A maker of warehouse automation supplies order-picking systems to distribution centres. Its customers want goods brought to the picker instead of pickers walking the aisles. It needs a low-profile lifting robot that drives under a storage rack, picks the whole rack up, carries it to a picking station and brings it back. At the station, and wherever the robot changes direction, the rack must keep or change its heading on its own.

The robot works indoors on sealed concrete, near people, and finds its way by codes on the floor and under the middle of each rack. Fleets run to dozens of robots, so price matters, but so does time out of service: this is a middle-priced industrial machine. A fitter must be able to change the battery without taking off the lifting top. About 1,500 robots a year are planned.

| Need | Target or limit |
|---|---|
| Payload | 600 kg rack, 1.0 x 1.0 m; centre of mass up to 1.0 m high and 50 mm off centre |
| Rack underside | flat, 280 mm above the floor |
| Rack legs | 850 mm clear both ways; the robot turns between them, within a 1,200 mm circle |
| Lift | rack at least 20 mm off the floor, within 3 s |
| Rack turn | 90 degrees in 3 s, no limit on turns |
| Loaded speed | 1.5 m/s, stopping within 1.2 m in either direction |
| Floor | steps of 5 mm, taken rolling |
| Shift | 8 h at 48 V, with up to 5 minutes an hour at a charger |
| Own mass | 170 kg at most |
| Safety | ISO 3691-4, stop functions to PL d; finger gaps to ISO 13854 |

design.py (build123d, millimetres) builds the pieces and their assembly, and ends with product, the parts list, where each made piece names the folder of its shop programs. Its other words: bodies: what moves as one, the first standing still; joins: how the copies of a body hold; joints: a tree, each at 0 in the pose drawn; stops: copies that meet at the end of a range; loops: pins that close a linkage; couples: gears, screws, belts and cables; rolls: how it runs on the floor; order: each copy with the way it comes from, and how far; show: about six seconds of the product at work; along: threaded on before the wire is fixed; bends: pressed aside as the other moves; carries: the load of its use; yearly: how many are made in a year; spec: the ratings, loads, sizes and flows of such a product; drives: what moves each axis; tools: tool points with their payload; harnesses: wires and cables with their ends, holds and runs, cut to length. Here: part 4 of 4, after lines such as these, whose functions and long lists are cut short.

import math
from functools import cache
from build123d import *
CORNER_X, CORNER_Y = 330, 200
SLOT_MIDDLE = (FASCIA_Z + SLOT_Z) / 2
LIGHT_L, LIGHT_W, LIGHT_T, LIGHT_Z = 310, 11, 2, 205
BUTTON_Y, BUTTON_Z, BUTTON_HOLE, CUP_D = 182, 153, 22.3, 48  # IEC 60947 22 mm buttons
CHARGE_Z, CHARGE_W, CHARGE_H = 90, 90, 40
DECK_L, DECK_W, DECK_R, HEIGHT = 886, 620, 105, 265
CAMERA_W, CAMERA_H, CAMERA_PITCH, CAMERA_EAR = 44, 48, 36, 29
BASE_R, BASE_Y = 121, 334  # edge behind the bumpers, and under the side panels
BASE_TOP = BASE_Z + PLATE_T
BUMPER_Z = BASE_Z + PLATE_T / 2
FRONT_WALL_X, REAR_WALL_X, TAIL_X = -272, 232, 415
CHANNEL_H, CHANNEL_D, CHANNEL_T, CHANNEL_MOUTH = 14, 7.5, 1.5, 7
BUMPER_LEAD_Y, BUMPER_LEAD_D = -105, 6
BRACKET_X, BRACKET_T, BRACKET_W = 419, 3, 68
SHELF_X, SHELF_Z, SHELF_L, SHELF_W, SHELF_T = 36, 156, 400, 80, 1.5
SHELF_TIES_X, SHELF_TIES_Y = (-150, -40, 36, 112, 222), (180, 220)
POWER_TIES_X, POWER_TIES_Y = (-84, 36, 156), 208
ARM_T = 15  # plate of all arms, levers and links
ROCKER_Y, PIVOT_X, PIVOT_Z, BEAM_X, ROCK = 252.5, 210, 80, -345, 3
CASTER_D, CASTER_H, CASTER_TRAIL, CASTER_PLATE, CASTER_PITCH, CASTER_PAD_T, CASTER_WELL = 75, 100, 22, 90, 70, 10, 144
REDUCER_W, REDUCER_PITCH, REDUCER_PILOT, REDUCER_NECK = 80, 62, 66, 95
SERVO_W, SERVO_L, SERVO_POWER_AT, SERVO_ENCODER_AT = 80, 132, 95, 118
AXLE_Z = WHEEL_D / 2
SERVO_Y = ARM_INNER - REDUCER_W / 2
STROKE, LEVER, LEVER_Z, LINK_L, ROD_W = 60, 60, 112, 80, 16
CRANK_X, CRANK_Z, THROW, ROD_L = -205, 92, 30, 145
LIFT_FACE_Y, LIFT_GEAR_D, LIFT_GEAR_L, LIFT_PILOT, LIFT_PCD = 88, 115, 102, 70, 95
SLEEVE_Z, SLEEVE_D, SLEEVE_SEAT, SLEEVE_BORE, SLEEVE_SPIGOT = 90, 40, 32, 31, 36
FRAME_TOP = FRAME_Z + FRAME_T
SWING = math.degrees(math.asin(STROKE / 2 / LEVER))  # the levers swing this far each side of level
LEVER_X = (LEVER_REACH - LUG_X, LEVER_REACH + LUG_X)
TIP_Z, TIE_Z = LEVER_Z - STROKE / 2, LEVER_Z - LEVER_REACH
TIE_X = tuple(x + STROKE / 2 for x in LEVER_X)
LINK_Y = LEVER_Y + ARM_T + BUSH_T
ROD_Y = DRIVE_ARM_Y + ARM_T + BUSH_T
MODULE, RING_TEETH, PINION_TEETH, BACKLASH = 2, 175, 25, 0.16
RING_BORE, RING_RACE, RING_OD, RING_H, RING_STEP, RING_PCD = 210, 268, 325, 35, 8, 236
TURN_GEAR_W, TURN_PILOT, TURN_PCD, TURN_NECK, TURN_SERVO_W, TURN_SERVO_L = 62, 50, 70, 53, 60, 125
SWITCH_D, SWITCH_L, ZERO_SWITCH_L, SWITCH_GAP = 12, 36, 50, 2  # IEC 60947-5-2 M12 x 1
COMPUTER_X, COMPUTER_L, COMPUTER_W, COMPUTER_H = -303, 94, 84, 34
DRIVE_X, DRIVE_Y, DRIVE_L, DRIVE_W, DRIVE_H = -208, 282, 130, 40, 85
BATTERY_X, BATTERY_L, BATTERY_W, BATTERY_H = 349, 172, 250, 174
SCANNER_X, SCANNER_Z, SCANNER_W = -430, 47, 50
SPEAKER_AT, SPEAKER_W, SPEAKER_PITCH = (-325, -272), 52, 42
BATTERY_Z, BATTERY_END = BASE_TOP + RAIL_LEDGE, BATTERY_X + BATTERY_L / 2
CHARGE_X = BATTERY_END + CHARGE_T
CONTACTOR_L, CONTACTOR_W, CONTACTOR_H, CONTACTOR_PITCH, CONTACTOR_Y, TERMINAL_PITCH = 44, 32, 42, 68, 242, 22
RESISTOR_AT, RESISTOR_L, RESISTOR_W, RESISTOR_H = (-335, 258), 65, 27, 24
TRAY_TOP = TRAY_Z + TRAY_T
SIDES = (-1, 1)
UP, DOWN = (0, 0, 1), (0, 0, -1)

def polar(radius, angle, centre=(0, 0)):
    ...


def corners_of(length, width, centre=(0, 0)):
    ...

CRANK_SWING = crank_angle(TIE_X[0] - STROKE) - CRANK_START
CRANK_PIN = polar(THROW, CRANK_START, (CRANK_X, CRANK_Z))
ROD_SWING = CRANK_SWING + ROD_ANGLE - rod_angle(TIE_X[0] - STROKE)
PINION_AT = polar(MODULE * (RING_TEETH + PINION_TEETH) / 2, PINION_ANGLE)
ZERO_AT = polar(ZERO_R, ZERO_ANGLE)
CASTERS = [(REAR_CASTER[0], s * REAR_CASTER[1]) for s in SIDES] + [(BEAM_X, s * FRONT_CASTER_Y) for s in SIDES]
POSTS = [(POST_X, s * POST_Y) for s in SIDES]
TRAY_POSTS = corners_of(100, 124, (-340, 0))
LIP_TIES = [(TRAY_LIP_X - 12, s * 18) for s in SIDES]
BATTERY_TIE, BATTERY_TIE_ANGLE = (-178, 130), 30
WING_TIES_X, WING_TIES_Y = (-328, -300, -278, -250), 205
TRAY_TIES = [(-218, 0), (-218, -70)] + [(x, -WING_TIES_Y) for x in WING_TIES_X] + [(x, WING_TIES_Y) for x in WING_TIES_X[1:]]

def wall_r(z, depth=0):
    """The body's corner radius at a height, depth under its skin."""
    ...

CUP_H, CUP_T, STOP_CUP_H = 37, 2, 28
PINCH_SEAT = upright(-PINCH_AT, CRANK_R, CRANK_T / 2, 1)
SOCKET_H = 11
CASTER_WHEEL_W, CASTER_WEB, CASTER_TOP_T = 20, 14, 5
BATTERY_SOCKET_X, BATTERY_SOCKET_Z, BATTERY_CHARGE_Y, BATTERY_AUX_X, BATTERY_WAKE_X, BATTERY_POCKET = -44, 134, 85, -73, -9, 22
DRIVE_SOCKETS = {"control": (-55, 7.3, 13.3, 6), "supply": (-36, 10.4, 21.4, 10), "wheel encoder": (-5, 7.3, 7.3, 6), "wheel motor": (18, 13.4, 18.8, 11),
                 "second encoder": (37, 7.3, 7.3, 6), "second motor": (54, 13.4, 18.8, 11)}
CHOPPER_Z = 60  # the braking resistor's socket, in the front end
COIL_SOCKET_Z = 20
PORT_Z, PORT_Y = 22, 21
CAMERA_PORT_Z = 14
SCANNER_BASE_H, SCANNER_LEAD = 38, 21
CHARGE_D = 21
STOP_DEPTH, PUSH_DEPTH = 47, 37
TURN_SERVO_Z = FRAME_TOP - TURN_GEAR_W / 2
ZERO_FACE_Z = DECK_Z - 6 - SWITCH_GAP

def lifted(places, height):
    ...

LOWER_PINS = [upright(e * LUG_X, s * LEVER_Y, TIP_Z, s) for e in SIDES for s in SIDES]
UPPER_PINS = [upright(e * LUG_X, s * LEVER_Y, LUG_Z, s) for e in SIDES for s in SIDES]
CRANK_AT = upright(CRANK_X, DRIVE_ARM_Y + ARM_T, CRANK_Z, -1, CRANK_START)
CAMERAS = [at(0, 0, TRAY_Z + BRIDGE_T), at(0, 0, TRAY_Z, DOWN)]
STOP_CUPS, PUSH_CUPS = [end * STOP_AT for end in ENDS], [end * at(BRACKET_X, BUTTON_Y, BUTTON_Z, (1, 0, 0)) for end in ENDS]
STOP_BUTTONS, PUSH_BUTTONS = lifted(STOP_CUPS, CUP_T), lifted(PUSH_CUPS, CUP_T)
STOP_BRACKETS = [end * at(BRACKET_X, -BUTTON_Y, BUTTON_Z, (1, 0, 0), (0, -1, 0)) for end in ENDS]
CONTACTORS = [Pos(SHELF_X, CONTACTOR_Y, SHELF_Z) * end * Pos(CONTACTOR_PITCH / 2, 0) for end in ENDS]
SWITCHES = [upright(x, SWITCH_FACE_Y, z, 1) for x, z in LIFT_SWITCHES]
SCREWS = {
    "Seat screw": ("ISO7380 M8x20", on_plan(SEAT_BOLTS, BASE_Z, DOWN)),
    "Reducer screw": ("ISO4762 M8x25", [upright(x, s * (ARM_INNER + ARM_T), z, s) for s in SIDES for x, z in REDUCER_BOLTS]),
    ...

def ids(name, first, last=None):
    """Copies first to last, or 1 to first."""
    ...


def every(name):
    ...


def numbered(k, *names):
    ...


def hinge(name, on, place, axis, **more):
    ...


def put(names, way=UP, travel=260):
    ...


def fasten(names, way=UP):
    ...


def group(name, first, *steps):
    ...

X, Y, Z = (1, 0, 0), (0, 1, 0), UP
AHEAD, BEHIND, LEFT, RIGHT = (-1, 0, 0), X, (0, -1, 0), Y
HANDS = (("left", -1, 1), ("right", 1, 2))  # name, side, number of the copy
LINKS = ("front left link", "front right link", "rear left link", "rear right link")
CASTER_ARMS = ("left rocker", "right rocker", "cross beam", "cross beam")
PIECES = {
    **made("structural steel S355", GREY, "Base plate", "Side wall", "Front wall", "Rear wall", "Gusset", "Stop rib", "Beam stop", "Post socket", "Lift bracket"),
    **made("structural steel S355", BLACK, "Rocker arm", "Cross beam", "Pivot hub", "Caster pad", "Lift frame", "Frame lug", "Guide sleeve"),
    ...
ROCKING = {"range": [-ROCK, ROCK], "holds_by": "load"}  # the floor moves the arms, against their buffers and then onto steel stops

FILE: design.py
BODIES = {
    "chassis": ["Base plate-1"],
    "cross beam": ["Cross beam-1", "Pivot hub-3", *ids("Pivot bush", 5, 6), *ids("Caster pad", 3, 4), *ids("Caster plate", 3, 4), *ids("Caster screw", 9, 16)],
    "lift crank": [*numbered(1, "Crank", "Lift shaft", "Crank screw", "Spherical bearing ball"), *numbered(12, "Link pin", "Link circlip")],
    "connecting rod": numbered(1, "Connecting rod", "Rod bush", "Spherical bearing race"),
    "front lever": ["Lever tube-1", "Fork spacer-1", "Drive arm-1", "Drive pin-1", "Link circlip-13", *ids("Bell crank", 2), *ids("Lever bush", 2), *[c for k in (1, 2, 9) for c in numbered(k, "Link pin", "Link circlip")]],
    "rear lever": ["Lever tube-2", "Lift flag-1", *ids("Bell crank", 3, 4), *ids("Lever bush", 3, 4), *[c for k in (3, 4, 10, 11) for c in numbered(k, "Link pin", "Link circlip")]],
    **{name: [f"Lift link-{k}", f"Link bush-{k}", f"Link bush-{k + 4}"] for k, name in enumerate(LINKS, 1)},
    "lift": [*numbered(1, "Lift frame", "Slewing inner ring", "Motor plate", "Pinion guard", "Deck reducer", "Deck servo"), *ids("Frame lug", 4), *ids("Guide sleeve", 2), *ids("Guide bush", 4),
             *ids("Dowel", 2), *ids("Link pin", 5, 8), *ids("Link circlip", 5, 8), *every("Ring screw"), *every("Motor plate screw"), *every("Deck reducer screw"),
             "Zero switch-1", "Switch nut-3"],
    "deck": [*numbered(1, "Deck", "Deck spacer", "Deck pad", "Slewing gear ring", "Zero target screw"), *ids("Bolt cap", 8), *every("Deck screw")],
    "pinion": numbered(1, "Pinion", "Deck shaft", "Pinion washer", "Pinion screw"),
    **{f"caster {k}": [f"Caster fork-{k}"] for k in range(1, 5)},
    **{f"caster wheel {k}": [f"Caster wheel-{k}"] for k in range(1, 9)},
}
JOINTS = [
    {"name": "lift", "type": "slide", "on": "chassis", "moves": "lift", "at": [*POSTS[0], SLEEVE_Z], "axis": Z, "range": [0, STROKE]},
    hinge("deck", "lift", (0, 0, FRAME_TOP + RING_H / 2), Z),
    hinge("pinion", "lift", (*PINION_AT, FRAME_TOP), Z),
    hinge("lift crank", "chassis", (CRANK_X, LIFT_FACE_Y, CRANK_Z), LEFT, range=[0, CRANK_SWING]),
    hinge("connecting rod", "lift crank", (CRANK_PIN[0], ROD_Y + ARM_T / 2, CRANK_PIN[1]), Y, range=[0, ROD_SWING]),  # a spherical bearing
    hinge("front lever", "chassis", (LEVER_X[0], 0, LEVER_Z), Y, range=[0, 2 * SWING]),
    hinge("rear lever", "chassis", (LEVER_X[1], 0, LEVER_Z), Y, range=[0, 2 * SWING]),
    *[hinge(name, name.split()[0] + " lever", pin.position, Y, range=[-2 * SWING, 0]) for name, pin in zip(LINKS, lifted(LOWER_PINS, 24))],
    hinge("cross beam", "chassis", (BEAM_X, 0, PIVOT_Z), X, **ROCKING),
]
LOOPS = [
    {"between": ["connecting rod", "front lever"], "at": [TIE_X[0], ROD_Y + ARM_T / 2, TIE_Z], "axis": Y},
    *[{"between": [name, "lift"], "at": list(pin.position), "axis": Y} for name, pin in zip(LINKS, lifted(UPPER_PINS, 24))],
]
STOPS = [
    {"joint": "cross beam", "at": ROCK, "between": ["Cross beam-1", "Beam stop-1"]},
    {"joint": "cross beam", "at": -ROCK, "between": ["Cross beam-1", "Beam stop-2"]},
]
for hand, side, k in HANDS:
    BODIES[f"{hand} rocker"] = [*numbered(k, "Rocker arm", "Pivot hub", "Caster pad", "Caster plate", "Wheel reducer", "Wheel servo"), *ids("Pivot bush", 2 * k - 1, 2 * k),
                                *ids("Caster screw", 4 * k - 3, 4 * k), *ids("Reducer screw", 4 * k - 3, 4 * k)]
    BODIES[f"{hand} wheel"] = [*numbered(k, "Wheel flange", "Wheel hub", "Tyre"), *ids("Wheel screw", 6 * k - 5, 6 * k)]
    BODIES[f"{hand} tie rod"] = [f"Tie rod-{k}", f"Tie rod bush-{k}", f"Tie rod bush-{k + 2}"]
    JOINTS += [hinge(f"{hand} rocker", "chassis", (PIVOT_X, side * ROCKER_Y, PIVOT_Z), Y, **ROCKING),
               hinge(f"{hand} wheel", f"{hand} rocker", (0, side * ROCKER_Y, AXLE_Z), LEFT),
               hinge(f"{hand} tie rod", "front lever", (TIE_X[0], side * (LINK_Y + ARM_T / 2), TIE_Z), Y, range=[-2 * SWING, 0])]
    LOOPS.append({"between": [f"{hand} tie rod", "rear lever"], "at": [TIE_X[1], side * (LINK_Y + ARM_T / 2), TIE_Z], "axis": Y})
    STOPS += [{"joint": f"{hand} rocker", "at": angle, "between": [f"Rocker arm-{k}", f"Stop rib-{n}"]} for angle, n in ((-ROCK, 2 * k - 1), (ROCK, 2 * k))]
for k, ((x, y), arm) in enumerate(zip(CASTERS, CASTER_ARMS), 1):
    JOINTS.append(hinge(f"caster {k}", arm, (x, y, CASTER_H - 10), Z))
    JOINTS += [hinge(f"caster wheel {n}", f"caster {k}", (x + CASTER_TRAIL, y + s * (CASTER_WEB + CASTER_WHEEL_W) / 2, CASTER_D / 2), LEFT) for n, s in zip((2 * k - 1, 2 * k), SIDES)]

# Steel is MAG fillet-welded in jigs, before the coat.
JOINS = [
    *[[c, "Base plate-1", "weld"] for c in ["Front wall-1", "Rear wall-1", *ids("Side wall", 2), *ids("Gusset", 4), *ids("Stop rib", 4), *ids("Beam stop", 2), *ids("Post socket", 2)]],
    *[[c, wall, "weld"] for c in ("Front wall-1", "Rear wall-1") for wall in ids("Side wall", 2)],
    *[[c, wall, "weld"] for c, wall in zip(ids("Gusset", 4), ids("Side wall", 2) + 2 * ["Front wall-1"])],
    *[[f"Stop rib-{k}", f"Side wall-{(k + 1) // 2}", "weld"] for k in range(1, 5)],
    *[[*numbered(k, "Post socket", "Side wall"), "weld"] for k in (1, 2)],
    *[[c, f"Rocker arm-{k}", "weld"] for k in (1, 2) for c in numbered(k, "Pivot hub", "Caster pad")],
    *[[c, "Cross beam-1", "weld"] for c in ("Pivot hub-3", "Caster pad-3", "Caster pad-4")],
    *[[c, "Lever tube-1", "weld"] for c in ("Bell crank-1", "Bell crank-2", "Drive arm-1")],
    *[[c, "Lever tube-2", "weld"] for c in ("Bell crank-3", "Bell crank-4", "Lift flag-1")],
    *[[c, "Lift frame-1", "weld"] for c in ids("Frame lug", 4) + ids("Guide sleeve", 2)],
    ["Fork spacer-1", "Bell crank-2", "weld"],
    ["Pinion guard-1", "Motor plate-1", "weld"],
    *[[f"Seam clip-{k}", f"Side panel-{(k + 1) // 2}", "weld"] for k in range(1, 5)],  # four spot welds each
    *[[f"Pivot bush-{k}", f"Pivot hub-{(k + 1) // 2}", "press"] for k in range(1, 7)],
    *[[f"Lever bush-{k}", f"Lever tube-{(k + 1) // 2}", "press"] for k in range(1, 5)],
    *[[f"Link bush-{k + 1}", f"Lift link-{k % 4 + 1}", "press"] for k in range(8)],
    *[[f"{bush}-{k + 1}", f"{seat}-{k % 2 + 1}", "press"] for bush, seat in (("Tie rod bush", "Tie rod"), ("Guide bush", "Guide sleeve")) for k in range(4)],
    *[[c, "Connecting rod-1", "press"] for c in ("Rod bush-1", "Spherical bearing race-1")],
    *[[pin, seat, "press"] for pin, seat in zip(ids("Link pin", 12), [*ids("Bell crank", 4), *ids("Frame lug", 4), "Bell crank-1", "Bell crank-3", "Bell crank-4", "Crank-1"])],
    ["Drive pin-1", "Bell crank-2", "press"],
    *[[c, "Lift frame-1", "press"] for c in ids("Dowel", 2)],
    *[[c, "Base plate-1", "press"] for c in ids("Base dowel", 8)],
    *[[*numbered(k, "Guide post", "Post socket"), "press"] for k in (1, 2)],
    ["Crank-1", "Lift shaft-1", "clamp"],
    *[[c, "Cable shelf-2", "press"] for c in ids("Contactor nut", 4)],
    *[[c, "Electronics tray-1", "press"] for c in ids("Standoff", 8) + ids("Computer nut", 4)],
    *[[c, "Camera tray-1", "press"] for c in ids("Housing nut", 4)],
    *[[*numbered(k, "Bracket nut", "Cover bracket"), "press"] for k in range(1, 5)],
    *[[f"Liner nut-{k}", f"Cover bracket-{(k + 1) // 2}", "press"] for k in range(1, 5)],
    *[[f"Stop bracket nut-{k}", f"Cover bracket-{(k + 3) // 2}", "press"] for k in range(1, 5)],
    *[[f"Cover spacer nut-{k}", f"Cover bracket-{k}", "press"] for k in range(1, 5)],
    *[[f"Panel nut-{k + 1}", f"Side panel-{k // 4 % 2 + 1}", "press"] for k in range(16)],
    *[[c, cover, "press"] for c, cover in zip(ids("Insert", 4), 2 * ["Front cover-1"] + 2 * ["Fascia-1"])],  # knurled and melted in
    *[[*numbered(k, "Tyre", "Wheel hub"), "overmould"] for k in (1, 2)],  # poured on the primed hub and cured
    *[[*numbered(k, "Bumper strip", "Bumper channel"), "snap"] for k in (1, 2)],
    ["Deck pad-1", "Deck-1", "glue"],
    *[[*numbered(k, "Bolt cap", "Deck screw"), "glue"] for k in range(1, 9)],  # self-adhesive, peeled off to reach the screw
    ["Camera window-1", "Camera housing-1", "glue"],
    ["Status light-1", "Fascia-1", "glue"],
]


def caster_steps(k):
    return [put([*numbered(k, "Caster plate", "Caster fork"), *ids("Caster wheel", 2 * k - 1, 2 * k)], DOWN, 60), put(ids("Caster screw", 4 * k - 3, 4 * k), DOWN, 20)]


def rocker_steps(hand, side, k):
    """The shelf goes on between rocker and wheel, while a driver still reaches its screws."""
    out, inward = (0, side, 0), (0, -side, 0)
    return [
        group(f"{hand} rocker", f"Rocker arm-{k}", put(f"Pivot hub-{k}", out, 40), put(f"Caster pad-{k}", DOWN, 30),
              fasten(f"Pivot bush-{2 * k - 1}", inward), fasten(f"Pivot bush-{2 * k}", out), *caster_steps(k),
              put(numbered(k, "Wheel reducer", "Wheel servo", "Wheel flange"), inward, 60), fasten(ids("Reducer screw", 4 * k - 3, 4 * k), out)),
        put(f"@{hand} rocker"), put(f"Pivot pin-{k}", out, 90), put(f"Pivot circlip-{k}", inward, 10),
        put("@right shelf" if side > 0 else "Cable shelf-1", out, 200), put(ids("Shelf screw", 3 * k - 2, 3 * k), out, 12),
        group(f"{hand} wheel", f"Wheel hub-{k}", {"put": [f"Tyre-{k}"], "in_place": "poured"}),
        put(f"@{hand} wheel", out, 90), fasten(ids("Wheel screw", 6 * k - 5, 6 * k), out)]


def bushed(name, piece, bushes, side):
    """A rod with its bushes pressed in from the inner side."""
    return group(name, piece, fasten(bushes, (0, -side, 0)))


def push_button_steps(k, button):
    out = Plane(PUSH_CUPS[k - 1]).z_dir
    return [put(f"Push button cup-{k}", out, 40), put(button, out, 90), put(f"Push button nut-{k}", -out, 40)]


def stop_button_steps(k):
    face, out = (Plane(place[k - 1]).z_dir for place in (STOP_BRACKETS, STOP_CUPS))
    return [put(ids("Stop bracket nut", 2 * k - 1, 2 * k), -face, 10), put(f"Stop bracket-{k}", face, 70), fasten(ids("Stop bracket screw", 2 * k - 1, 2 * k), face),
            put(f"Stop button cup-{k}", out, 40), put(numbered(k, "Stop button body", "Stop button head"), out, 90),
            put(f"Stop button nut-{k}", -out, 40), put(f"Stop button contacts-{k}", -out, 40)]


def bracket_steps(k, button_steps):
    if k < 3:
        fittings = [put([*ids("Liner nut", 2 * k - 1, 2 * k), f"Cover spacer nut-{k}"], BEHIND, 10), fasten(f"Fascia spacer-{k}", AHEAD)]
    else:
        fittings = [put(f"Cover spacer nut-{k}", AHEAD, 10), fasten(f"Cover spacer-{k - 2}", BEHIND)]
    return [group(f"bracket {k}", f"Cover bracket-{k}", put(f"Bracket nut-{k}", DOWN, 10), *fittings), put(f"@bracket {k}"),
            fasten(ids("Cover bracket screw", 2 * k - 1, 2 * k)), *button_steps]


ORDER = [
    {"put": ["Base plate-1"]}, put(ids("Side wall", 2)), put(["Front wall-1", "Rear wall-1"]), put(ids("Gusset", 4) + ids("Stop rib", 4) + ids("Beam stop", 2) + ids("Post socket", 2)),
    put(ids("Guide post", 2) + ids("Base dowel", 8)),
    # the lift is built on the bench, where all its pins are pressed, and lowered in whole with its frame
    group("front lever", "Lever tube-1", put("Bell crank-1", LEFT, 90), put("Bell crank-2", RIGHT, 90), put("Fork spacer-1", RIGHT, 60), put("Drive arm-1", RIGHT, 60),
          fasten("Lever bush-1", LEFT), fasten("Lever bush-2", RIGHT), put(["Link pin-1", "Link pin-9"], RIGHT, 45), put("Link pin-2", LEFT, 45)),
    group("rear lever", "Lever tube-2", put("Bell crank-3", LEFT, 90), put("Bell crank-4", RIGHT, 90), put("Lift flag-1", LEFT, 30),
          fasten("Lever bush-3", LEFT), fasten("Lever bush-4", RIGHT), put(["Link pin-3", "Link pin-10"], RIGHT, 45), put(["Link pin-4", "Link pin-11"], LEFT, 45)),
    *[bushed(name, f"Lift link-{k}", [f"Link bush-{k}", f"Link bush-{k + 4}"], (-1) ** k) for k, name in enumerate(LINKS, 1)],
    *[bushed(f"{hand} tie rod", f"Tie rod-{k}", [f"Tie rod bush-{k}", f"Tie rod bush-{k + 2}"], side) for hand, side, k in HANDS],
    group("connecting rod", "Connecting rod-1", fasten("Rod bush-1", LEFT), fasten(numbered(1, "Spherical bearing race", "Spherical bearing ball"), LEFT)),
    group("rear linkage", "@rear lever", fasten("@right tie rod", RIGHT), put("Link circlip-11", RIGHT, 10)),
    group("lift drive", "Lift bracket-1", put(numbered(1, "Lift reducer", "Lift servo", "Lift shaft"), LEFT, 50), fasten(every("Lift reducer screw"), RIGHT)),
    group("crank", "Crank-1", put("Link pin-12", LEFT, 50)),
    group("lift frame", "Lift frame-1", fasten(ids("Frame lug", 4) + ids("Guide sleeve", 2), DOWN), fasten(ids("Guide bush", 2), DOWN), put(ids("Guide bush", 3, 4), UP, 110), fasten(ids("Dowel", 2)),
          put(["Link pin-5", "Link pin-7"], RIGHT, 45), put(["Link pin-6", "Link pin-8"], LEFT, 45)),
    group("linkage", "@front lever", put("@rear linkage", DOWN, 60), put("Drive pin-1", LEFT, 75), fasten("@left tie rod", LEFT),
          *[fasten(f"@{name}", LEFT) for name in LINKS[::2]], {"put": ["@lift frame"], "path": [[0, 24, 0], [0, 0, 120]]}, *[fasten(f"@{name}", RIGHT) for name in LINKS[1::2]],
          put([f"Link circlip-{k}" for k in (1, 3, 5, 7, 9, 10)], LEFT, 10), put([f"Link circlip-{k}" for k in (2, 4, 6, 8)], RIGHT, 10)),
    group("lift unit", "@lift drive", put("@crank", RIGHT, 60), put("Crank screw-1", Plane(CRANK_AT * PINCH_SEAT).z_dir, 70),
          fasten("@connecting rod", RIGHT), put("Link circlip-12", RIGHT, 10), {"put": ["@linkage"], "path": [[0, -22, 0], [10, 0, 0], [0, 0, 200]]}, put("Link circlip-13", RIGHT, 10)),
    *[group(f"stub {k}", f"Stub shaft-{k}", fasten(f"Lever shim-{k}", RIGHT if k % 2 else LEFT)) for k in range(1, 5)],
    put("@lift unit"), *[fasten(f"@stub {k}", LEFT if k % 2 else RIGHT) for k in range(1, 5)],
    fasten(ids("Stub screw", 4) + ids("Stub screw", 9, 12), LEFT), fasten(ids("Stub screw", 5, 8) + ids("Stub screw", 13, 16), RIGHT),
    fasten(ids("Proximity switch", 2), LEFT), put(ids("Switch nut", 2), LEFT, 40),
    # running gear; seats and lift bracket stand on their dowels, and are screwed from below in one go
    put(ids("Pivot seat", 3)), put("Antistatic strap-1", DOWN, 20), fasten(every("Seat screw") + every("Lift bracket screw") + every("Strap screw"), DOWN), put(ids("Buffer", 2) + ids("Rocker buffer", 2)),
    group("right shelf", "Cable shelf-2", fasten(ids("Contactor nut", 4), DOWN)), *[step for hand in HANDS for step in rocker_steps(*hand)],
    group("cross beam", "Cross beam-1", put("Pivot hub-3", AHEAD, 40), fasten(ids("Caster pad", 3, 4), DOWN), fasten("Pivot bush-5", BEHIND), fasten("Pivot bush-6", AHEAD), *caster_steps(3), *caster_steps(4)),
    put("@cross beam"), put("Pivot pin-3", AHEAD, 90), put("Pivot circlip-3", BEHIND, 10),
    put(ids("Wheel guard", 2)), fasten(every("Guard screw")),
    # deck drive
    group("deck drive", "Motor plate-1", fasten("Pinion guard-1"), put(numbered(1, "Deck reducer", "Deck servo", "Deck shaft"), DOWN, 40), fasten(every("Deck reducer screw")),
          fasten("Pinion-1"), fasten("Pinion washer-1"), fasten("Pinion screw-1"), put("Zero switch-1", DOWN, 60), put("Switch nut-3", UP, 50)),
    put("@deck drive"), fasten(every("Motor plate screw")), put(numbered(1, "Slewing inner ring", "Slewing gear ring")), put(every("Ring screw"), UP, 50),
    # sensors
    group("cameras", "Camera bridge-1", put("Camera-1"), put("Camera-2", DOWN), put(every("Camera screw"), UP, 70), put(ids("Camera nut", 2), DOWN, 70),
          fasten(ids("Spacer", 5, 8), DOWN), put("Ring light-2", DOWN), fasten(ids("Ring light screw", 5, 8), DOWN)),
    put(ids("Post stud", 8)), put(ids("Tray post", 8)), put("@cameras"), fasten(every("Bridge screw")),
    group("scanner", "Scanner bracket-1", put("Scanner-1"), fasten(every("Scanner screw"), DOWN)), put("@scanner"), fasten(every("Scanner bracket screw")),
    # electrics
    put(["Speaker-1", "Braking resistor-1", *ids("Servo drive", 2), *ids("Contactor", 2)]),
    fasten(every("Speaker screw") + every("Resistor screw") + every("Drive screw") + every("Contactor screw")), put("Busbar-1"), fasten(every("Terminal screw")),
    group("tray", "Electronics tray-1", fasten(ids("Standoff", 8) + ids("Computer nut", 4), DOWN)), {"put": ["@tray"], "path": [[0, 0, 15], [-40, 0, 0], [0, 0, 200]]}, fasten(every("Tray screw")),
    put(numbered(1, "Computer", "Safety board", "Power board")), put(every("Computer screw") + every("Board screw")),
    # the well is closed once the cameras are plugged
    group("camera tray", "Camera tray-1", fasten(ids("Housing nut", 4), DOWN)), put("@camera tray"), put(ids("Spacer", 4)), put("Ring light-1"), fasten(ids("Ring light screw", 4)),
    group("camera housing", "Camera housing-1", fasten("Camera window-1")), put("@camera housing"), fasten(every("Housing screw")),
    *bracket_steps(1, push_button_steps(1, "Reset button-1")), *bracket_steps(2, stop_button_steps(1)),
    *bracket_steps(3, stop_button_steps(2)), *bracket_steps(4, push_button_steps(2, "Power button-1")),
    put("Bumper channel-1", AHEAD, 170), put("Bumper channel-2", BEHIND, 170),
    *[put(name, Plane(place).z_dir, 15) for name, place in zip(every("Channel screw"), SCREWS["Channel screw"][1])],
    put("Bumper strip-1", AHEAD, 180), put("Bumper strip-2", BEHIND, 180),
    # the battery slides in on its rails; it is changed with the deck in place, once the rear cover, its two screws and its plugs are off
    put(ids("Battery rail", 2)), fasten(every("Rail screw")), put("Battery-1", BEHIND, 220),
    group("charge port", "Charge bracket-1", put(["Charge port-1", *ids("Charge contact", 2)], BEHIND, 40), fasten(every("Charge port screw"), AHEAD)),
    put("@charge port", BEHIND, 60), fasten(every("Battery screw"), BEHIND),
    # covers and deck
    *[step for hand, side, k in HANDS for step in (
        group(f"{hand} panel", f"Side panel-{k}", fasten(ids("Seam clip", 2 * k - 1, 2 * k), (0, -side, 0)),
              put(ids("Panel nut", 4 * k - 3, 4 * k), DOWN, 10), put(ids("Panel nut", 4 * k + 5, 4 * k + 8), UP, 10)), put(f"@{hand} panel", (0, side, 0), 60))],
    fasten(every("Panel screw"), DOWN),
    group("front cover", "Front cover-1", fasten(ids("Insert", 2))), {"put": ["@front cover"], "path": [[0, 0, 7], [-220, 0, 0]]}, fasten(every("Front cover screw")),
    {"put": ids("Slot liner", 2), "path": [[0, 0, 2], [-140, 0, 0]]}, put(every("Liner screw"), AHEAD, 60),
    group("fascia", "Fascia-1", fasten(ids("Insert", 3, 4)), fasten("Status light-1", AHEAD)), put("@fascia", AHEAD, 150), fasten(every("Fascia screw"), AHEAD),
    put(ids("Flange spacer", 2)), put(["Front top cover-1", "Rear top cover-1"], UP, 60), fasten(every("Top cover screw") + every("Top bracket screw")),
    fasten("Deck spacer-1"), group("deck", "Deck-1", fasten("Zero target screw-1", DOWN), fasten("Deck pad-1")), put("@deck", UP, 60), fasten(every("Deck screw")), fasten(ids("Bolt cap", 8)),
    put("Rear cover-1", BEHIND, 220), fasten(every("Rear cover screw"), BEHIND),
]


# Wiring

SWITCH_NETS = ("LIFT_DOWN", "LIFT_UP", "DECK_ZERO")

# The nets on each plug, from pin 1
PINS = {
    "drive": ["+24V", "GND", "CANH", "CANL", "STOP_A", "STOP_B", "RUN"],
    "computer": ["+24V", "GND", "CANH", "CANL", "AUDIO_P", "AUDIO_N"],
    "scanner": ["+24V_IO", "GND", "ZONE_SLOW", "FIELD_A", "FIELD_B"],
    "front stop": ["FEED_A", "LOOP_A", "GND", "LOOP_B"],
    "rear stop": ["LOOP_A", "CLEAR_A", "LOOP_B", "CLEAR_B"],
    "contactors": ["+AUX", "STOP_A", "COIL_1", "+24V_IO", "STOP_B", "COIL_2", "MIRROR"],
    "front bumper": ["BUMPER_FRONT", "GND"],
    "rear bumper": ["BUMPER_REAR", "GND"],
    "battery": ["CANH", "CANL", "GND"],
    "status light": ["+24V_IO", "LIGHT"],
    "speaker": ["AUDIO_P", "AUDIO_N"],
    "reset": ["+24V_IO", "RESET"],
    "ring light": ["+12V", "GND"],
    "encoder": ["+5V", "0V", "DATA_P", "DATA_N"],
}
PINS["link"] = PINS["drive"] + ["COIL_1", "COIL_2", "MIRROR", "BUS_SENSE", "+24V_IO", "LOOP_A", "LOOP_B"]
PINS["rear"] = PINS["rear stop"] + PINS["rear bumper"] + PINS["battery"] + [net for signal in SWITCH_NETS for net in ("+24V_IO", "GND", signal)]
COLOURS = ("brown", "blue", "white", "green", "yellow", "grey", "pink", "violet", "orange", "black", "red", "white-blue", "white-brown", "white-green")
SERVO_TOP = SERVO_W / 2 + SOCKET_H
SOCKET_Z = BATTERY_Z + BATTERY_SOCKET_Z
INNER_LANE, OUTER_LANE = SHELF_TIES_Y
MOTOR_PLUG, ENCODER_PLUG = "Mega-Fit 2x3", "Micro-Fit 2x2"
WIRED_AFTER = "Battery screw-1"
WHEEL_AMPS, LIFT_AMPS, DECK_AMPS, BRAKE_AMPS = 19, 19, 10, 0.5  # at rated torque
DRIVE_CONTROL = {"supply": 0.2 + 2 * BRAKE_AMPS}  # a drive's logic and both its brakes


def unit_end(copy, by, place, out, row, **more):
    return {"on": copy, "by": by, "at": list(place), "out": list(out), "row": list(row), **more}


def board_end(board, ref, **more):
    return {"board": f"{board} board-1", "ref": ref, **more}


def drive_end(k, socket, by):
    return unit_end(f"Servo drive-{k}", by, (DRIVE_X + DRIVE_SOCKETS[socket][0], SIDES[k - 1] * DRIVE_Y, BASE_TOP + DRIVE_H), UP, Y, keyed=f"labelled at plug and socket: {socket}")


def computer_end(end, side, by):
    return unit_end("Computer-1", by, (COMPUTER_X + end * COMPUTER_L / 2, side * PORT_Y, TRAY_TOP + PORT_Z), (end, 0, 0), Y)


def camera_end(k, end, by):
    return unit_end(f"Camera-{k}", by, (CAMERAS[k - 1] * Pos(end * CAMERA_W / 2, 0, CAMERA_PORT_Z)).position, (end, 0, 0), Y)


def stop_end(k):
    back = Plane(STOP_BUTTONS[k - 1]).offset(-STOP_DEPTH)
    terminals = {str(pin): list(back.from_local_coords(spot)) for pin, spot in enumerate(corners_of(10, 28), 1)}
    return unit_end(f"Stop button contacts-{k}", "ferrule", back.origin, -back.z_dir, back.y_dir, pins=terminals)


def push_end(copy, end):
    return unit_end(copy, "lead", (end * (BRACKET_X + CUP_T - PUSH_DEPTH), end * BUTTON_Y, BUTTON_Z), (-end, 0, 0), Y)


def contactor_ends(k):
    place, out = CONTACTORS[k - 1], (SIDES[k - 1], 0, 0)
    return {f"main{k}": unit_end(f"Contactor-{k}", "ring M5", (place * Pos(TERMINAL_PITCH / 2, 0, CONTACTOR_H)).position, out, UP),
            f"coil{k}": unit_end(f"Contactor-{k}", "Micro-Fit 2x2", (place * Pos(CONTACTOR_L / 2, 0, COIL_SOCKET_Z)).position, out, Y, keyed="reaches only its own contactor")}


def bumper_end(k):
    end = SIDES[k - 1]
    return unit_end(f"Bumper strip-{k}", "lead", (end * (CORNER_X + BASE_R + CHANNEL_D - CHANNEL_T - 2), BUMPER_LEAD_Y, BUMPER_Z), (-end, 0, 0), Y)


def shelf_tie(n, y, bundle):
    return {"tie": f"Cable shelf-{1 + (y > 0)}", "at": [SHELF_TIES_X[n], y, SHELF_Z + bundle / 2], "along": X}


def power_tie(n, bundle):
    return {"tie": "Cable shelf-2", "at": [POWER_TIES_X[n], POWER_TIES_Y, SHELF_Z + bundle / 2], "along": X}


def turn_out_tie(side, offset, bundle):
    return {"tie": f"Cable shelf-{1 + (side > 0)}", "at": [SHELF_TIES_X[0] + offset, side * OUTER_LANE, SHELF_Z + bundle / 2], "along": Y}


def tray_tie(x, y, bundle):
    return {"tie": "Electronics tray-1", "at": [x, y, TRAY_TOP + bundle / 2], "along": Y}


def wing_tie(n, side, bundle):
    return tray_tie(WING_TIES_X[n], side * WING_TIES_Y, bundle)


def floor_tape(x):
    return {"by": "tape", "on": "Base plate-1", "at": [x, BUMPER_LEAD_Y, BASE_TOP + 1.6], "along": X}


def wires(nets, size, amps=0.1, supply=None, supply_size=None):
    """Pin to pin; the first two carry the supply, if there is one."""
    loads = [(supply_size or size, supply) if supply and k < 2 else (size, amps) for k in range(len(nets))]
    return {"wires": [[net, f"a.{k}", f"b.{k}", f"{gauge} {COLOURS[k - 1]}", load] for k, (net, (gauge, load)) in enumerate(zip(nets, loads), 1)]}


def supply_pair(plus, size, amps):
    return {"wires": [[net, f"a.{k}", f"b.{k}", f"{size} silicone {colour}", amps] for k, (net, colour) in enumerate((("GND", "black"), (plus, "red")), 1)]}


def motor_wires(size, amps):
    cores = [*[(net, size, amps) for net in "UVW"], ("BRAKE_P", "AWG16", BRAKE_AMPS), ("BRAKE_N", "AWG16", BRAKE_AMPS), ("FRAME", "AWG16", 0)]
    colours = ("brown", "black", "grey", "red", "blue", "green-yellow")
    return {"wires": [[net, f"a.{k}", f"b.{k}", f"{gauge} silicone {colours[k - 1]}", load] for k, (net, gauge, load) in enumerate(cores, 1)]}


def cable(kind, d, nets, to="b", first=1, amps=0.2):
    return {"kind": kind, "d": d, "from": "a", "to": to, "cores": [[net, str(first + k), str(1 + k), COLOURS[k], amps] for k, net in enumerate(nets)]}


def lead(name, a, b, *way, cover=None, after=WIRED_AFTER, **content):
    """A harness with two ends; its way lists free lengths, points and ties."""
    holds = {f"tie{k}": step for k, step in enumerate([step for step in way if isinstance(step, dict)], 1)}
    names = iter(holds)
    run = ["a", *[next(names) if isinstance(step, dict) else step for step in way], "b"]
    return {"name": name, "after": after, "ends": {"a": a, "b": b}, "holds": holds, "runs": [{"via": run, "cover": cover} if cover else run], **content}


ENCODER_CABLE = {"cables": [cable("4x0.14 screened robot cable, twisted pairs", 4.4, PINS["encoder"])]}
PATCH_CABLE = {"cables": [{"kind": "Cat6 slim patch cable", "d": 4, "from": "a", "to": "b", "amps": 0.1}]}
DECK_LEAD_X, DECK_LEAD_Y = PINION_AT[0] - TURN_SERVO_W / 2 - 4, PINION_AT[1] + TURN_NECK + TURN_SERVO_L - 13
LIFT_SERVO_Y = LIFT_FACE_Y - LIFT_GEAR_L
BUMPER_PAIR = {"by": "JST SM 2", "at": [REAR_WALL_X + 19, -132, 100], "row": Y}

# Rails
#   48 V, 60 A (120 A for 10 s): battery, guarded by its BMS and 63 A fuse, woken by the power button -> battery lead -> both contactors
#     in series -> power board. Wheels and deck together take 48 A at rated torque and 96 A at their peak.
#   48 V drive bus: a 40 A fuse for each drive -> left and right drive supply. Over 60 V the right drive's chopper
#     puts the braking energy of both drives into the braking resistor, 2 kW at most.
#   48 V, 25 A: charge port -> charge lead -> battery.
#   48 V, 5 A: the battery's fused auxiliary output -> battery lead -> converter and precharge on the power board.
#   24 V, 6 A: that converter -> a 5 A fuse for the board link (safety board, computer, left drive) and a 2 A fuse for the right drive.
#     Four brakes take 2 A, computer and cameras 1 A, the drives' logic 0.4 A and the safety board 0.9 A: 4.3 A in all. It limits at 7.3 A or more.
#   24 V, 1.5 A: fused on the safety board, for scanner, switches, buttons, coils and status light.
#   3.3 V, 0.5 A on the safety board; 5 V from the drives for the encoders; PoE from the computer; 12 V from each camera.
# Motors, each with its brake in the motor lead and its encoder in the encoder lead
#   Left drive: left wheel and lift, 19 A each and never at once. Right drive: right wheel, 19 A, and deck, 10 A, together 29 A.
# Inputs and outputs
#   Loop A, fed from 24 V, and loop B, tied to 0 V, each run through both stop buttons (front stop lead, board link, rear harness); a short
#   between them trips loop A's fuse. Each holds a self-holding force-guided relay, which either bumper drops too. Only a fresh press of the
#   reset button picks these up, and only while the mirror contacts of contactors and relays are closed.
#   Stops are of category 1 (SS1). Scanner, bumper or button takes RUN from the drives' quick-stop inputs, and they brake on the motors at
#   1.2 m/s2: 0.94 m from 1.5 m/s loaded, 1.6 s from full speed empty. After 2 s each channel's timer drops its STOP line, and with it one
#   contactor and one STO input of both drives; the spring brakes close on standing motors. The controller cuts sooner if the ramp fails.
#   To push the robot by hand, a stop button is pressed and the reset button held: the drives then open the wheel brakes.
#   Safety board: bumpers (front bumper lead, rear harness), scanner (scanner lead), lift down, lift up, deck zero
#   and the battery's CAN (rear harness), reset (reset lead), status light (status light lead).
#   Computer: both cameras and the scanner (Ethernet leads), speaker (computer lead, speaker lead). There is no fan.
BUS_AMPS = 2 * WHEEL_AMPS + DECK_AMPS
HARNESSES = [
    {"name": "Battery lead", "after": WIRED_AFTER,
     "ends": {"a": unit_end("Battery-1", "SB50", (BATTERY_X + BATTERY_SOCKET_X, BATTERY_W / 2, SOCKET_Z), RIGHT, X),
              "aux": unit_end("Battery-1", "Micro-Fit 2x1", (BATTERY_X + BATTERY_AUX_X, BATTERY_W / 2, SOCKET_Z), RIGHT, X),
              "b": board_end("Power", "J1", out=BEHIND), "control": board_end("Power", "J7"), **contactor_ends(1), **contactor_ends(2)},
     "holds": {"t0": shelf_tie(4, INNER_LANE, 15), "t1": power_tie(2, 15), "t2": power_tie(1, 12), "t3": power_tie(0, 16),
               "t4": {**tray_tie(*BATTERY_TIE, 16), "along": [*polar(1, BATTERY_TIE_ANGLE), 0]}},
     "runs": [["a", 120, [290, 186, 168], "t0"], ["aux", 100, [268, 165, 167], "t0"],
              {"via": ["t0", 76, "t1", 122, "t2", 122, "t3", 138, [-122, 186, 182], "t4"], "cover": "braid"},
              ["t1", 89, "main2"], ["t1", 85, "coil2"], ["t3", 89, "main1"], ["t3", 75, "coil1"], ["t4", 81, "b"], ["t4", 70, "control"]],
     "wires": [["GND", "a.1", "b.1", "AWG6 silicone black", BUS_AMPS + 2], ["+BAT", "a.2", "main2.1", "AWG6 silicone red", BUS_AMPS],
               ["+BUS", "main1.1", "b.2", "AWG6 silicone red", BUS_AMPS], ["+AUX", "aux.1", "control.1", "AWG18 red", 2.3],
               *[[PINS["contactors"][k], f"control.{k + 1}", f"coil{(k + 2) // 3}.{(k - 1) % 3 + 1}", f"AWG22 {COLOURS[k]}", 0.2] for k in range(1, 7)],
               ["MIRROR_LINK", "coil1.4", "coil2.4", "AWG22 violet", 0.1]]},
    lead("Braking resistor lead", unit_end("Braking resistor-1", "lead", (RESISTOR_AT[0] - RESISTOR_L / 2, RESISTOR_AT[1], BASE_TOP + RESISTOR_H / 2), AHEAD, Y, pitch=8),
         unit_end("Servo drive-2", "XT60", (DRIVE_X - DRIVE_L / 2, DRIVE_Y, BASE_TOP + CHOPPER_Z), AHEAD, Y),
         150, (-388, 260, 66), (-355, 274, 90), **wires(["CHOPPER_P", "CHOPPER_N"], "AWG14 silicone", 7.5)),
    lead("Charge lead", unit_end("Charge port-1", "lead", (CHARGE_X + CHARGE_D / 2, CHARGE_W / 2, CHARGE_Z), RIGHT, Z, pitch=6),
         unit_end("Battery-1", "XT90", (BATTERY_END - BATTERY_POCKET, BATTERY_CHARGE_Y, SOCKET_Z), BEHIND, Y, keyed="reaches only this socket"),
         120, (446, 82, 115), (450, 85, 155), **supply_pair("+CHARGE", "AWG10", 25)),
    lead("Right drive supply", board_end("Power", "J2", out=RIGHT), drive_end(2, "supply", "XT90"), 91, wing_tie(2, 1, 12), 110, (-252, 268, 166),
         cover="braid", **supply_pair("+48V_RIGHT", "AWG10", WHEEL_AMPS + DECK_AMPS)),
    lead("Left drive supply", board_end("Power", "J3", out=BEHIND), drive_end(1, "supply", "XT90"),
         100, (-220, 55, 166), tray_tie(*TRAY_TIES[0], 12), 71, tray_tie(*TRAY_TIES[1], 12), 150, (-235, -120, 176), (-246, -160, 180),
         wing_tie(3, -1, 12), 105, (-245, -268, 166), cover="braid", **supply_pair("+48V_LEFT", "AWG10", WHEEL_AMPS)),
    *[lead(f"{hand.title()} wheel {what} lead", unit_end(f"Wheel servo-{k}", plug, (-REDUCER_NECK - along, side * SERVO_Y, AXLE_Z + SERVO_TOP), UP, Y),
           drive_end(k, f"wheel {what}", plug), 150, (-REDUCER_NECK - along, side * 244, top), **content)
      for hand, side, k in HANDS for what, plug, along, top, content in (
          ("motor", MOTOR_PLUG, SERVO_POWER_AT, 195, {"cover": "braid", **motor_wires("AWG12", WHEEL_AMPS)}), ("encoder", ENCODER_PLUG, SERVO_ENCODER_AT, 190, ENCODER_CABLE))],
    lead("Lift motor lead", unit_end("Lift servo-1", MOTOR_PLUG, (CRANK_X, LIFT_SERVO_Y - SERVO_POWER_AT, CRANK_Z + SERVO_TOP), UP, X), drive_end(1, "second motor", MOTOR_PLUG),
         175, (-180, -122, 196), (-150, -170, 186), turn_out_tie(-1, 4, 12), 86, (-152, -268, 159), cover="braid", **motor_wires("AWG12", LIFT_AMPS)),
    lead("Lift encoder lead", unit_end("Lift servo-1", ENCODER_PLUG, (CRANK_X, LIFT_SERVO_Y - SERVO_ENCODER_AT, CRANK_Z + SERVO_TOP), UP, X), drive_end(1, "second encoder", ENCODER_PLUG),
         142, (-188, -146, 184), (-161, -180, 178), turn_out_tie(-1, -5, 5), 89, (-167, -268, 154), **ENCODER_CABLE),
    # the deck motor's leads hang in a free loop for the stroke
    lead("Deck motor lead", unit_end("Deck servo-1", "lead", (DECK_LEAD_X, DECK_LEAD_Y, TURN_SERVO_Z + 9), AHEAD, Y, pitch=2.5), drive_end(2, "second motor", MOTOR_PLUG),
         238, (100, 150, 185), (30, 178, 174), shelf_tie(1, INNER_LANE + 4, 10), 135, (-125, 188, 162), turn_out_tie(1, 4, 10), 89, (-152, 268, 159), cover="braid", **motor_wires("AWG16", DECK_AMPS)),
    lead("Deck encoder lead", unit_end("Deck servo-1", "lead", (DECK_LEAD_X, DECK_LEAD_Y, TURN_SERVO_Z - 9), AHEAD, Y), drive_end(2, "second encoder", ENCODER_PLUG),
         238, (100, 142, 168), (30, 168, 166), shelf_tie(1, INNER_LANE - 4, 5), 150, (-132, 180, 159), turn_out_tie(1, -5, 5), 89, (-167, 268, 154), **ENCODER_CABLE),
    lead("Board link", board_end("Power", "J4"), board_end("Safety", "J1"), 148, (-354, 35, 203), (-354, -35, 203), cover="braid", **wires(PINS["link"], "AWG22", 0.5, supply=3, supply_size="AWG18")),
    lead("Right drive control", board_end("Power", "J5"), drive_end(2, "control", "Micro-Fit 2x4"), 75, wing_tie(1, 1, 5), 110, (-272, 270, 152),
         cover="twisted", **wires(["+24V_RIGHT>+24V", *PINS["drive"][1:]], "AWG22", **DRIVE_CONTROL)),
    lead("Left drive control", board_end("Safety", "J8"), drive_end(1, "control", "Micro-Fit 2x4"), 65, wing_tie(1, -1, 5), 110, (-272, -270, 152), cover="twisted", **wires(PINS["drive"], "AWG22", **DRIVE_CONTROL)),
    lead("Computer lead", board_end("Safety", "J2"), computer_end(-1, -1, "Micro-Fit 2x4"), 50, (-378, -25, 173), cover="twisted", **wires(PINS["computer"], "AWG22", supply=1)),
    lead("Scanner lead", board_end("Safety", "J3"), unit_end("Scanner-1", "lead", (SCANNER_X + SCANNER_LEAD, -SCANNER_LEAD, SCANNER_Z + SCANNER_BASE_H), UP, Y),
         145, (-394, -70, 211), (-411, -60, 160), {"tie": "Tray post-1", "at": [TRAY_POSTS[0][0] - 9, TRAY_POSTS[0][1], 128], "along": Z}, 80, cables=[cable("5x0.14 cable", 4, PINS["scanner"])]),
    lead("Scanner Ethernet lead", unit_end("Scanner-1", "lead", (SCANNER_X + SCANNER_LEAD, SCANNER_LEAD, SCANNER_Z + SCANNER_BASE_H), UP, Y), computer_end(-1, 1, "RJ45"),
         120, (-403, 21, 162), **PATCH_CABLE),
    *[lead(f"{name} camera Ethernet lead", {**computer_end(1, side, "RJ45"), "keyed": "either port serves"}, camera_end(k, -1, "RJ45"),
           80, {**tray_tie(*LIP_TIES[side > 0], 4), "along": X}, 122, after="Board screw-1", **PATCH_CABLE) for name, k, side in (("Rack", 1, 1), ("Floor", 2, -1))],
    *[lead(f"{name} ring light lead", {"board": f"Ring light-{k}", "ref": "J1"}, camera_end(k, 1, "JST PH 2"), *way, after=after, **wires(PINS["ring light"], "AWG26"))
      for name, k, way, after in (("Rack", 1, (100, (62, 0, 186), (55, 0, 168)), "Board screw-1"), ("Floor", 2, (48, (40, 0, 130)), "Ring light screw-5"))],
    lead("Front stop lead", board_end("Power", "J6"), stop_end(1), 150, (-362, 155, 200), (-338, 200, 172), **wires(PINS["front stop"], "AWG22", 0.25)),
    lead("Reset lead", board_end("Safety", "J6"), push_end("Reset button-1", -1), 115, (-350, -152, 195), (-358, -BUTTON_Y, 172), **wires(PINS["reset"], "AWG22")),
    lead("Power button lead", unit_end("Battery-1", "Micro-Fit 2x2", (BATTERY_X + BATTERY_WAKE_X, BATTERY_W / 2, SOCKET_Z), RIGHT, X, keyed="reaches only this side"), push_end("Power button-1", 1),
         100, (348, 175, 160), **wires(["WAKE", "WAKE_RETURN"], "AWG22")),
    lead("Front bumper lead", board_end("Safety", "J4", out=AHEAD, fitted_in_place=True), bumper_end(1),
         100, (-426, -105, 152), {"by": "tape", "on": "Slot liner-1", "at": [1.6 - BRACKET_X, BUMPER_LEAD_Y, SLOT_MIDDLE], "along": Z, "after": "Liner screw-1"}, 95, (-420, -105, 50),
         cables=[cable("2x0.14 cable", 3, PINS["front bumper"])]),
    lead("Rear bumper lead", {**BUMPER_PAIR, "out": DOWN, "mates": "Rear harness.bumper", "fitted_in_place": True}, bumper_end(2),  # it lies under the battery
         95, (256, -115, 45), floor_tape(290), 112, floor_tape(400), 60, after="Rail screw-1", cables=[cable("2x0.14 cable", 3, PINS["rear bumper"])]),
    lead("Status light lead", board_end("Safety", "J5"), unit_end("Status light-1", "JST PH 2", (12 - CORNER_X - wall_r(LIGHT_Z), 0, LIGHT_Z), BEHIND, Y),
         140, (-412, -72, 198), (-432, -45, 200), (-420, -10, 205), cover="twisted", **wires(PINS["status light"], "AWG26")),
    lead("Speaker lead", board_end("Safety", "J7"), unit_end("Speaker-1", "lead", (SPEAKER_AT[0], SPEAKER_AT[1] - 24, BASE_TOP + 12), UP, X, pitch=10),
         70, wing_tie(0, -1, 4), 175, (-325, -285, 115), cover="twisted", **wires(PINS["speaker"], "AWG22", 0.6)),
    {"name": "Rear harness", "after": WIRED_AFTER,
     "ends": {"a": board_end("Safety", "J9"), "stop": stop_end(2), "bumper": {**BUMPER_PAIR, "out": UP, "mates": "Rear bumper lead.a"},
              "battery": unit_end("Battery-1", "Micro-Fit 2x2", (BATTERY_X + BATTERY_SOCKET_X, -BATTERY_W / 2, SOCKET_Z), LEFT, X, keyed="reaches only this side"),
              **{f"switch{k}": unit_end(f"Proximity switch-{k}", "lead", tail.origin, -tail.z_dir, X) for k, tail in enumerate(map(Plane, lifted(SWITCHES, -SWITCH_L)), 1)},
              "switch3": unit_end("Zero switch-1", "lead", (*ZERO_AT, ZERO_FACE_Z - ZERO_SWITCH_L), DOWN, X)},
     "holds": {f"t{n}": shelf_tie(n, -INNER_LANE, 11) for n in range(5)},
     "runs": [{"via": ["a", 160, [-262, -176, 165], [-200, -176, 165], "t0", 112, "t1", 77, "t2", 77, "t3", 112, "t4"], "cover": "braid"},
              ["t2", 225, [140, -162, 172], [195, -128, 162], "switch3"],  # a free loop for the stroke
              ["t4", 140, [262, -190, 138], [235, -203, 106], "switch1"],
              ["t4", 205, [270, -192, 125], [228, -200, 78], [192, -197, 68], "switch2"],
              ["t4", 125, [290, -168, 168], "battery"],
              ["t4", 165, [315, -192, 156], "stop"],
              ["t4", 115, [252, -160, 168], [251, -136, 150], "bumper"]],
     "wires": [[net, f"a.{k}", f"stop.{k}", f"AWG22 {COLOURS[k - 1]}", 0.25] for k, net in enumerate(PINS["rear stop"], 1)],
     "cables": [cable("2x0.14 cable", 3, PINS["rear bumper"], "bumper", 5), cable("3x0.14 screened cable", 4, PINS["battery"], "battery", 7),
                *[cable("3x0.14 robot cable", 3.5, ("+24V_IO", "GND", net), f"switch{k}", 7 + 3 * k) for k, net in enumerate(SWITCH_NETS, 1)]]},
]
product = {
    "name": "Low-profile lifting AGV, 600 kg",
    "yearly": 1500,
    "pieces": PIECES,
    "bodies": BODIES,
    "joins": JOINS,
    "joints": JOINTS,
    "loops": LOOPS,
    "stops": STOPS,
    "bends": [pair for k in (1, 2) for pair in (numbered(k, "Rocker buffer", "Rocker arm"), [f"Buffer-{k}", "Cross beam-1"])],
    "couples": [{"follows": "pinion", "drive": "deck", "ratio": -RING_TEETH / PINION_TEETH, "between": ["Pinion-1", "Slewing gear ring-1"]}],
    "rolls": {"along": AHEAD, "wheels": [["left wheel", "Tyre-1"], ["right wheel", "Tyre-2"], *[[f"caster wheel {k}", f"Caster wheel-{k}"] for k in range(1, 9)]]},
    "drives": [
        # 2.39 N m x 15 x 0.9, at 3000 rpm
        *[{"joint": f"{hand} wheel", "by": numbered(k, "Wheel reducer", "Wheel flange"), "rated": 32, "peak": 64, "speed": 1200, "brake": True} for hand, _, k in HANDS],
        # 2.39 N m x 160 x 0.85 = 325 N m; a kN on the deck takes up to 37.8 N m with the pivots' friction; the current is limited to 1.5 times rated
        {"joint": "lift", "by": ["Lift reducer-1", "Lift shaft-1"], "rated": 8500, "peak": 12800, "speed": 30, "brake": True},
        # 1.27 N m x 20 x 7 x 0.8, at 3000 rpm
        {"joint": "deck", "by": ["Deck reducer-1", "Deck shaft-1"], "rated": 140, "peak": 280, "speed": 128, "brake": True},
    ],
    "tools": [{"on": "Deck pad-1", "at": [0, 0, HEIGHT], "payload_kg": 600}],
    "carries": [{"on": ["Deck pad-1"], "newtons": 5900}],
    "harnesses": HARNESSES,
    "order": ORDER,
    "show": [
        {"move": {"roll": 500}, "seconds": 1.5},
        {"move": {"lift": STROKE}, "seconds": 2},
        {"move": {"deck": 90}, "seconds": 1.5},
        {"move": {"roll": 0}, "seconds": 1.5},
        {"move": {"deck": 0}, "seconds": 1.5},
        {"move": {"lift": 0}, "seconds": 2},
    ],
    "spec": {"size": [940, 680, HEIGHT], "grams": 130000, "volts": 48, "run_hours": 8},
}
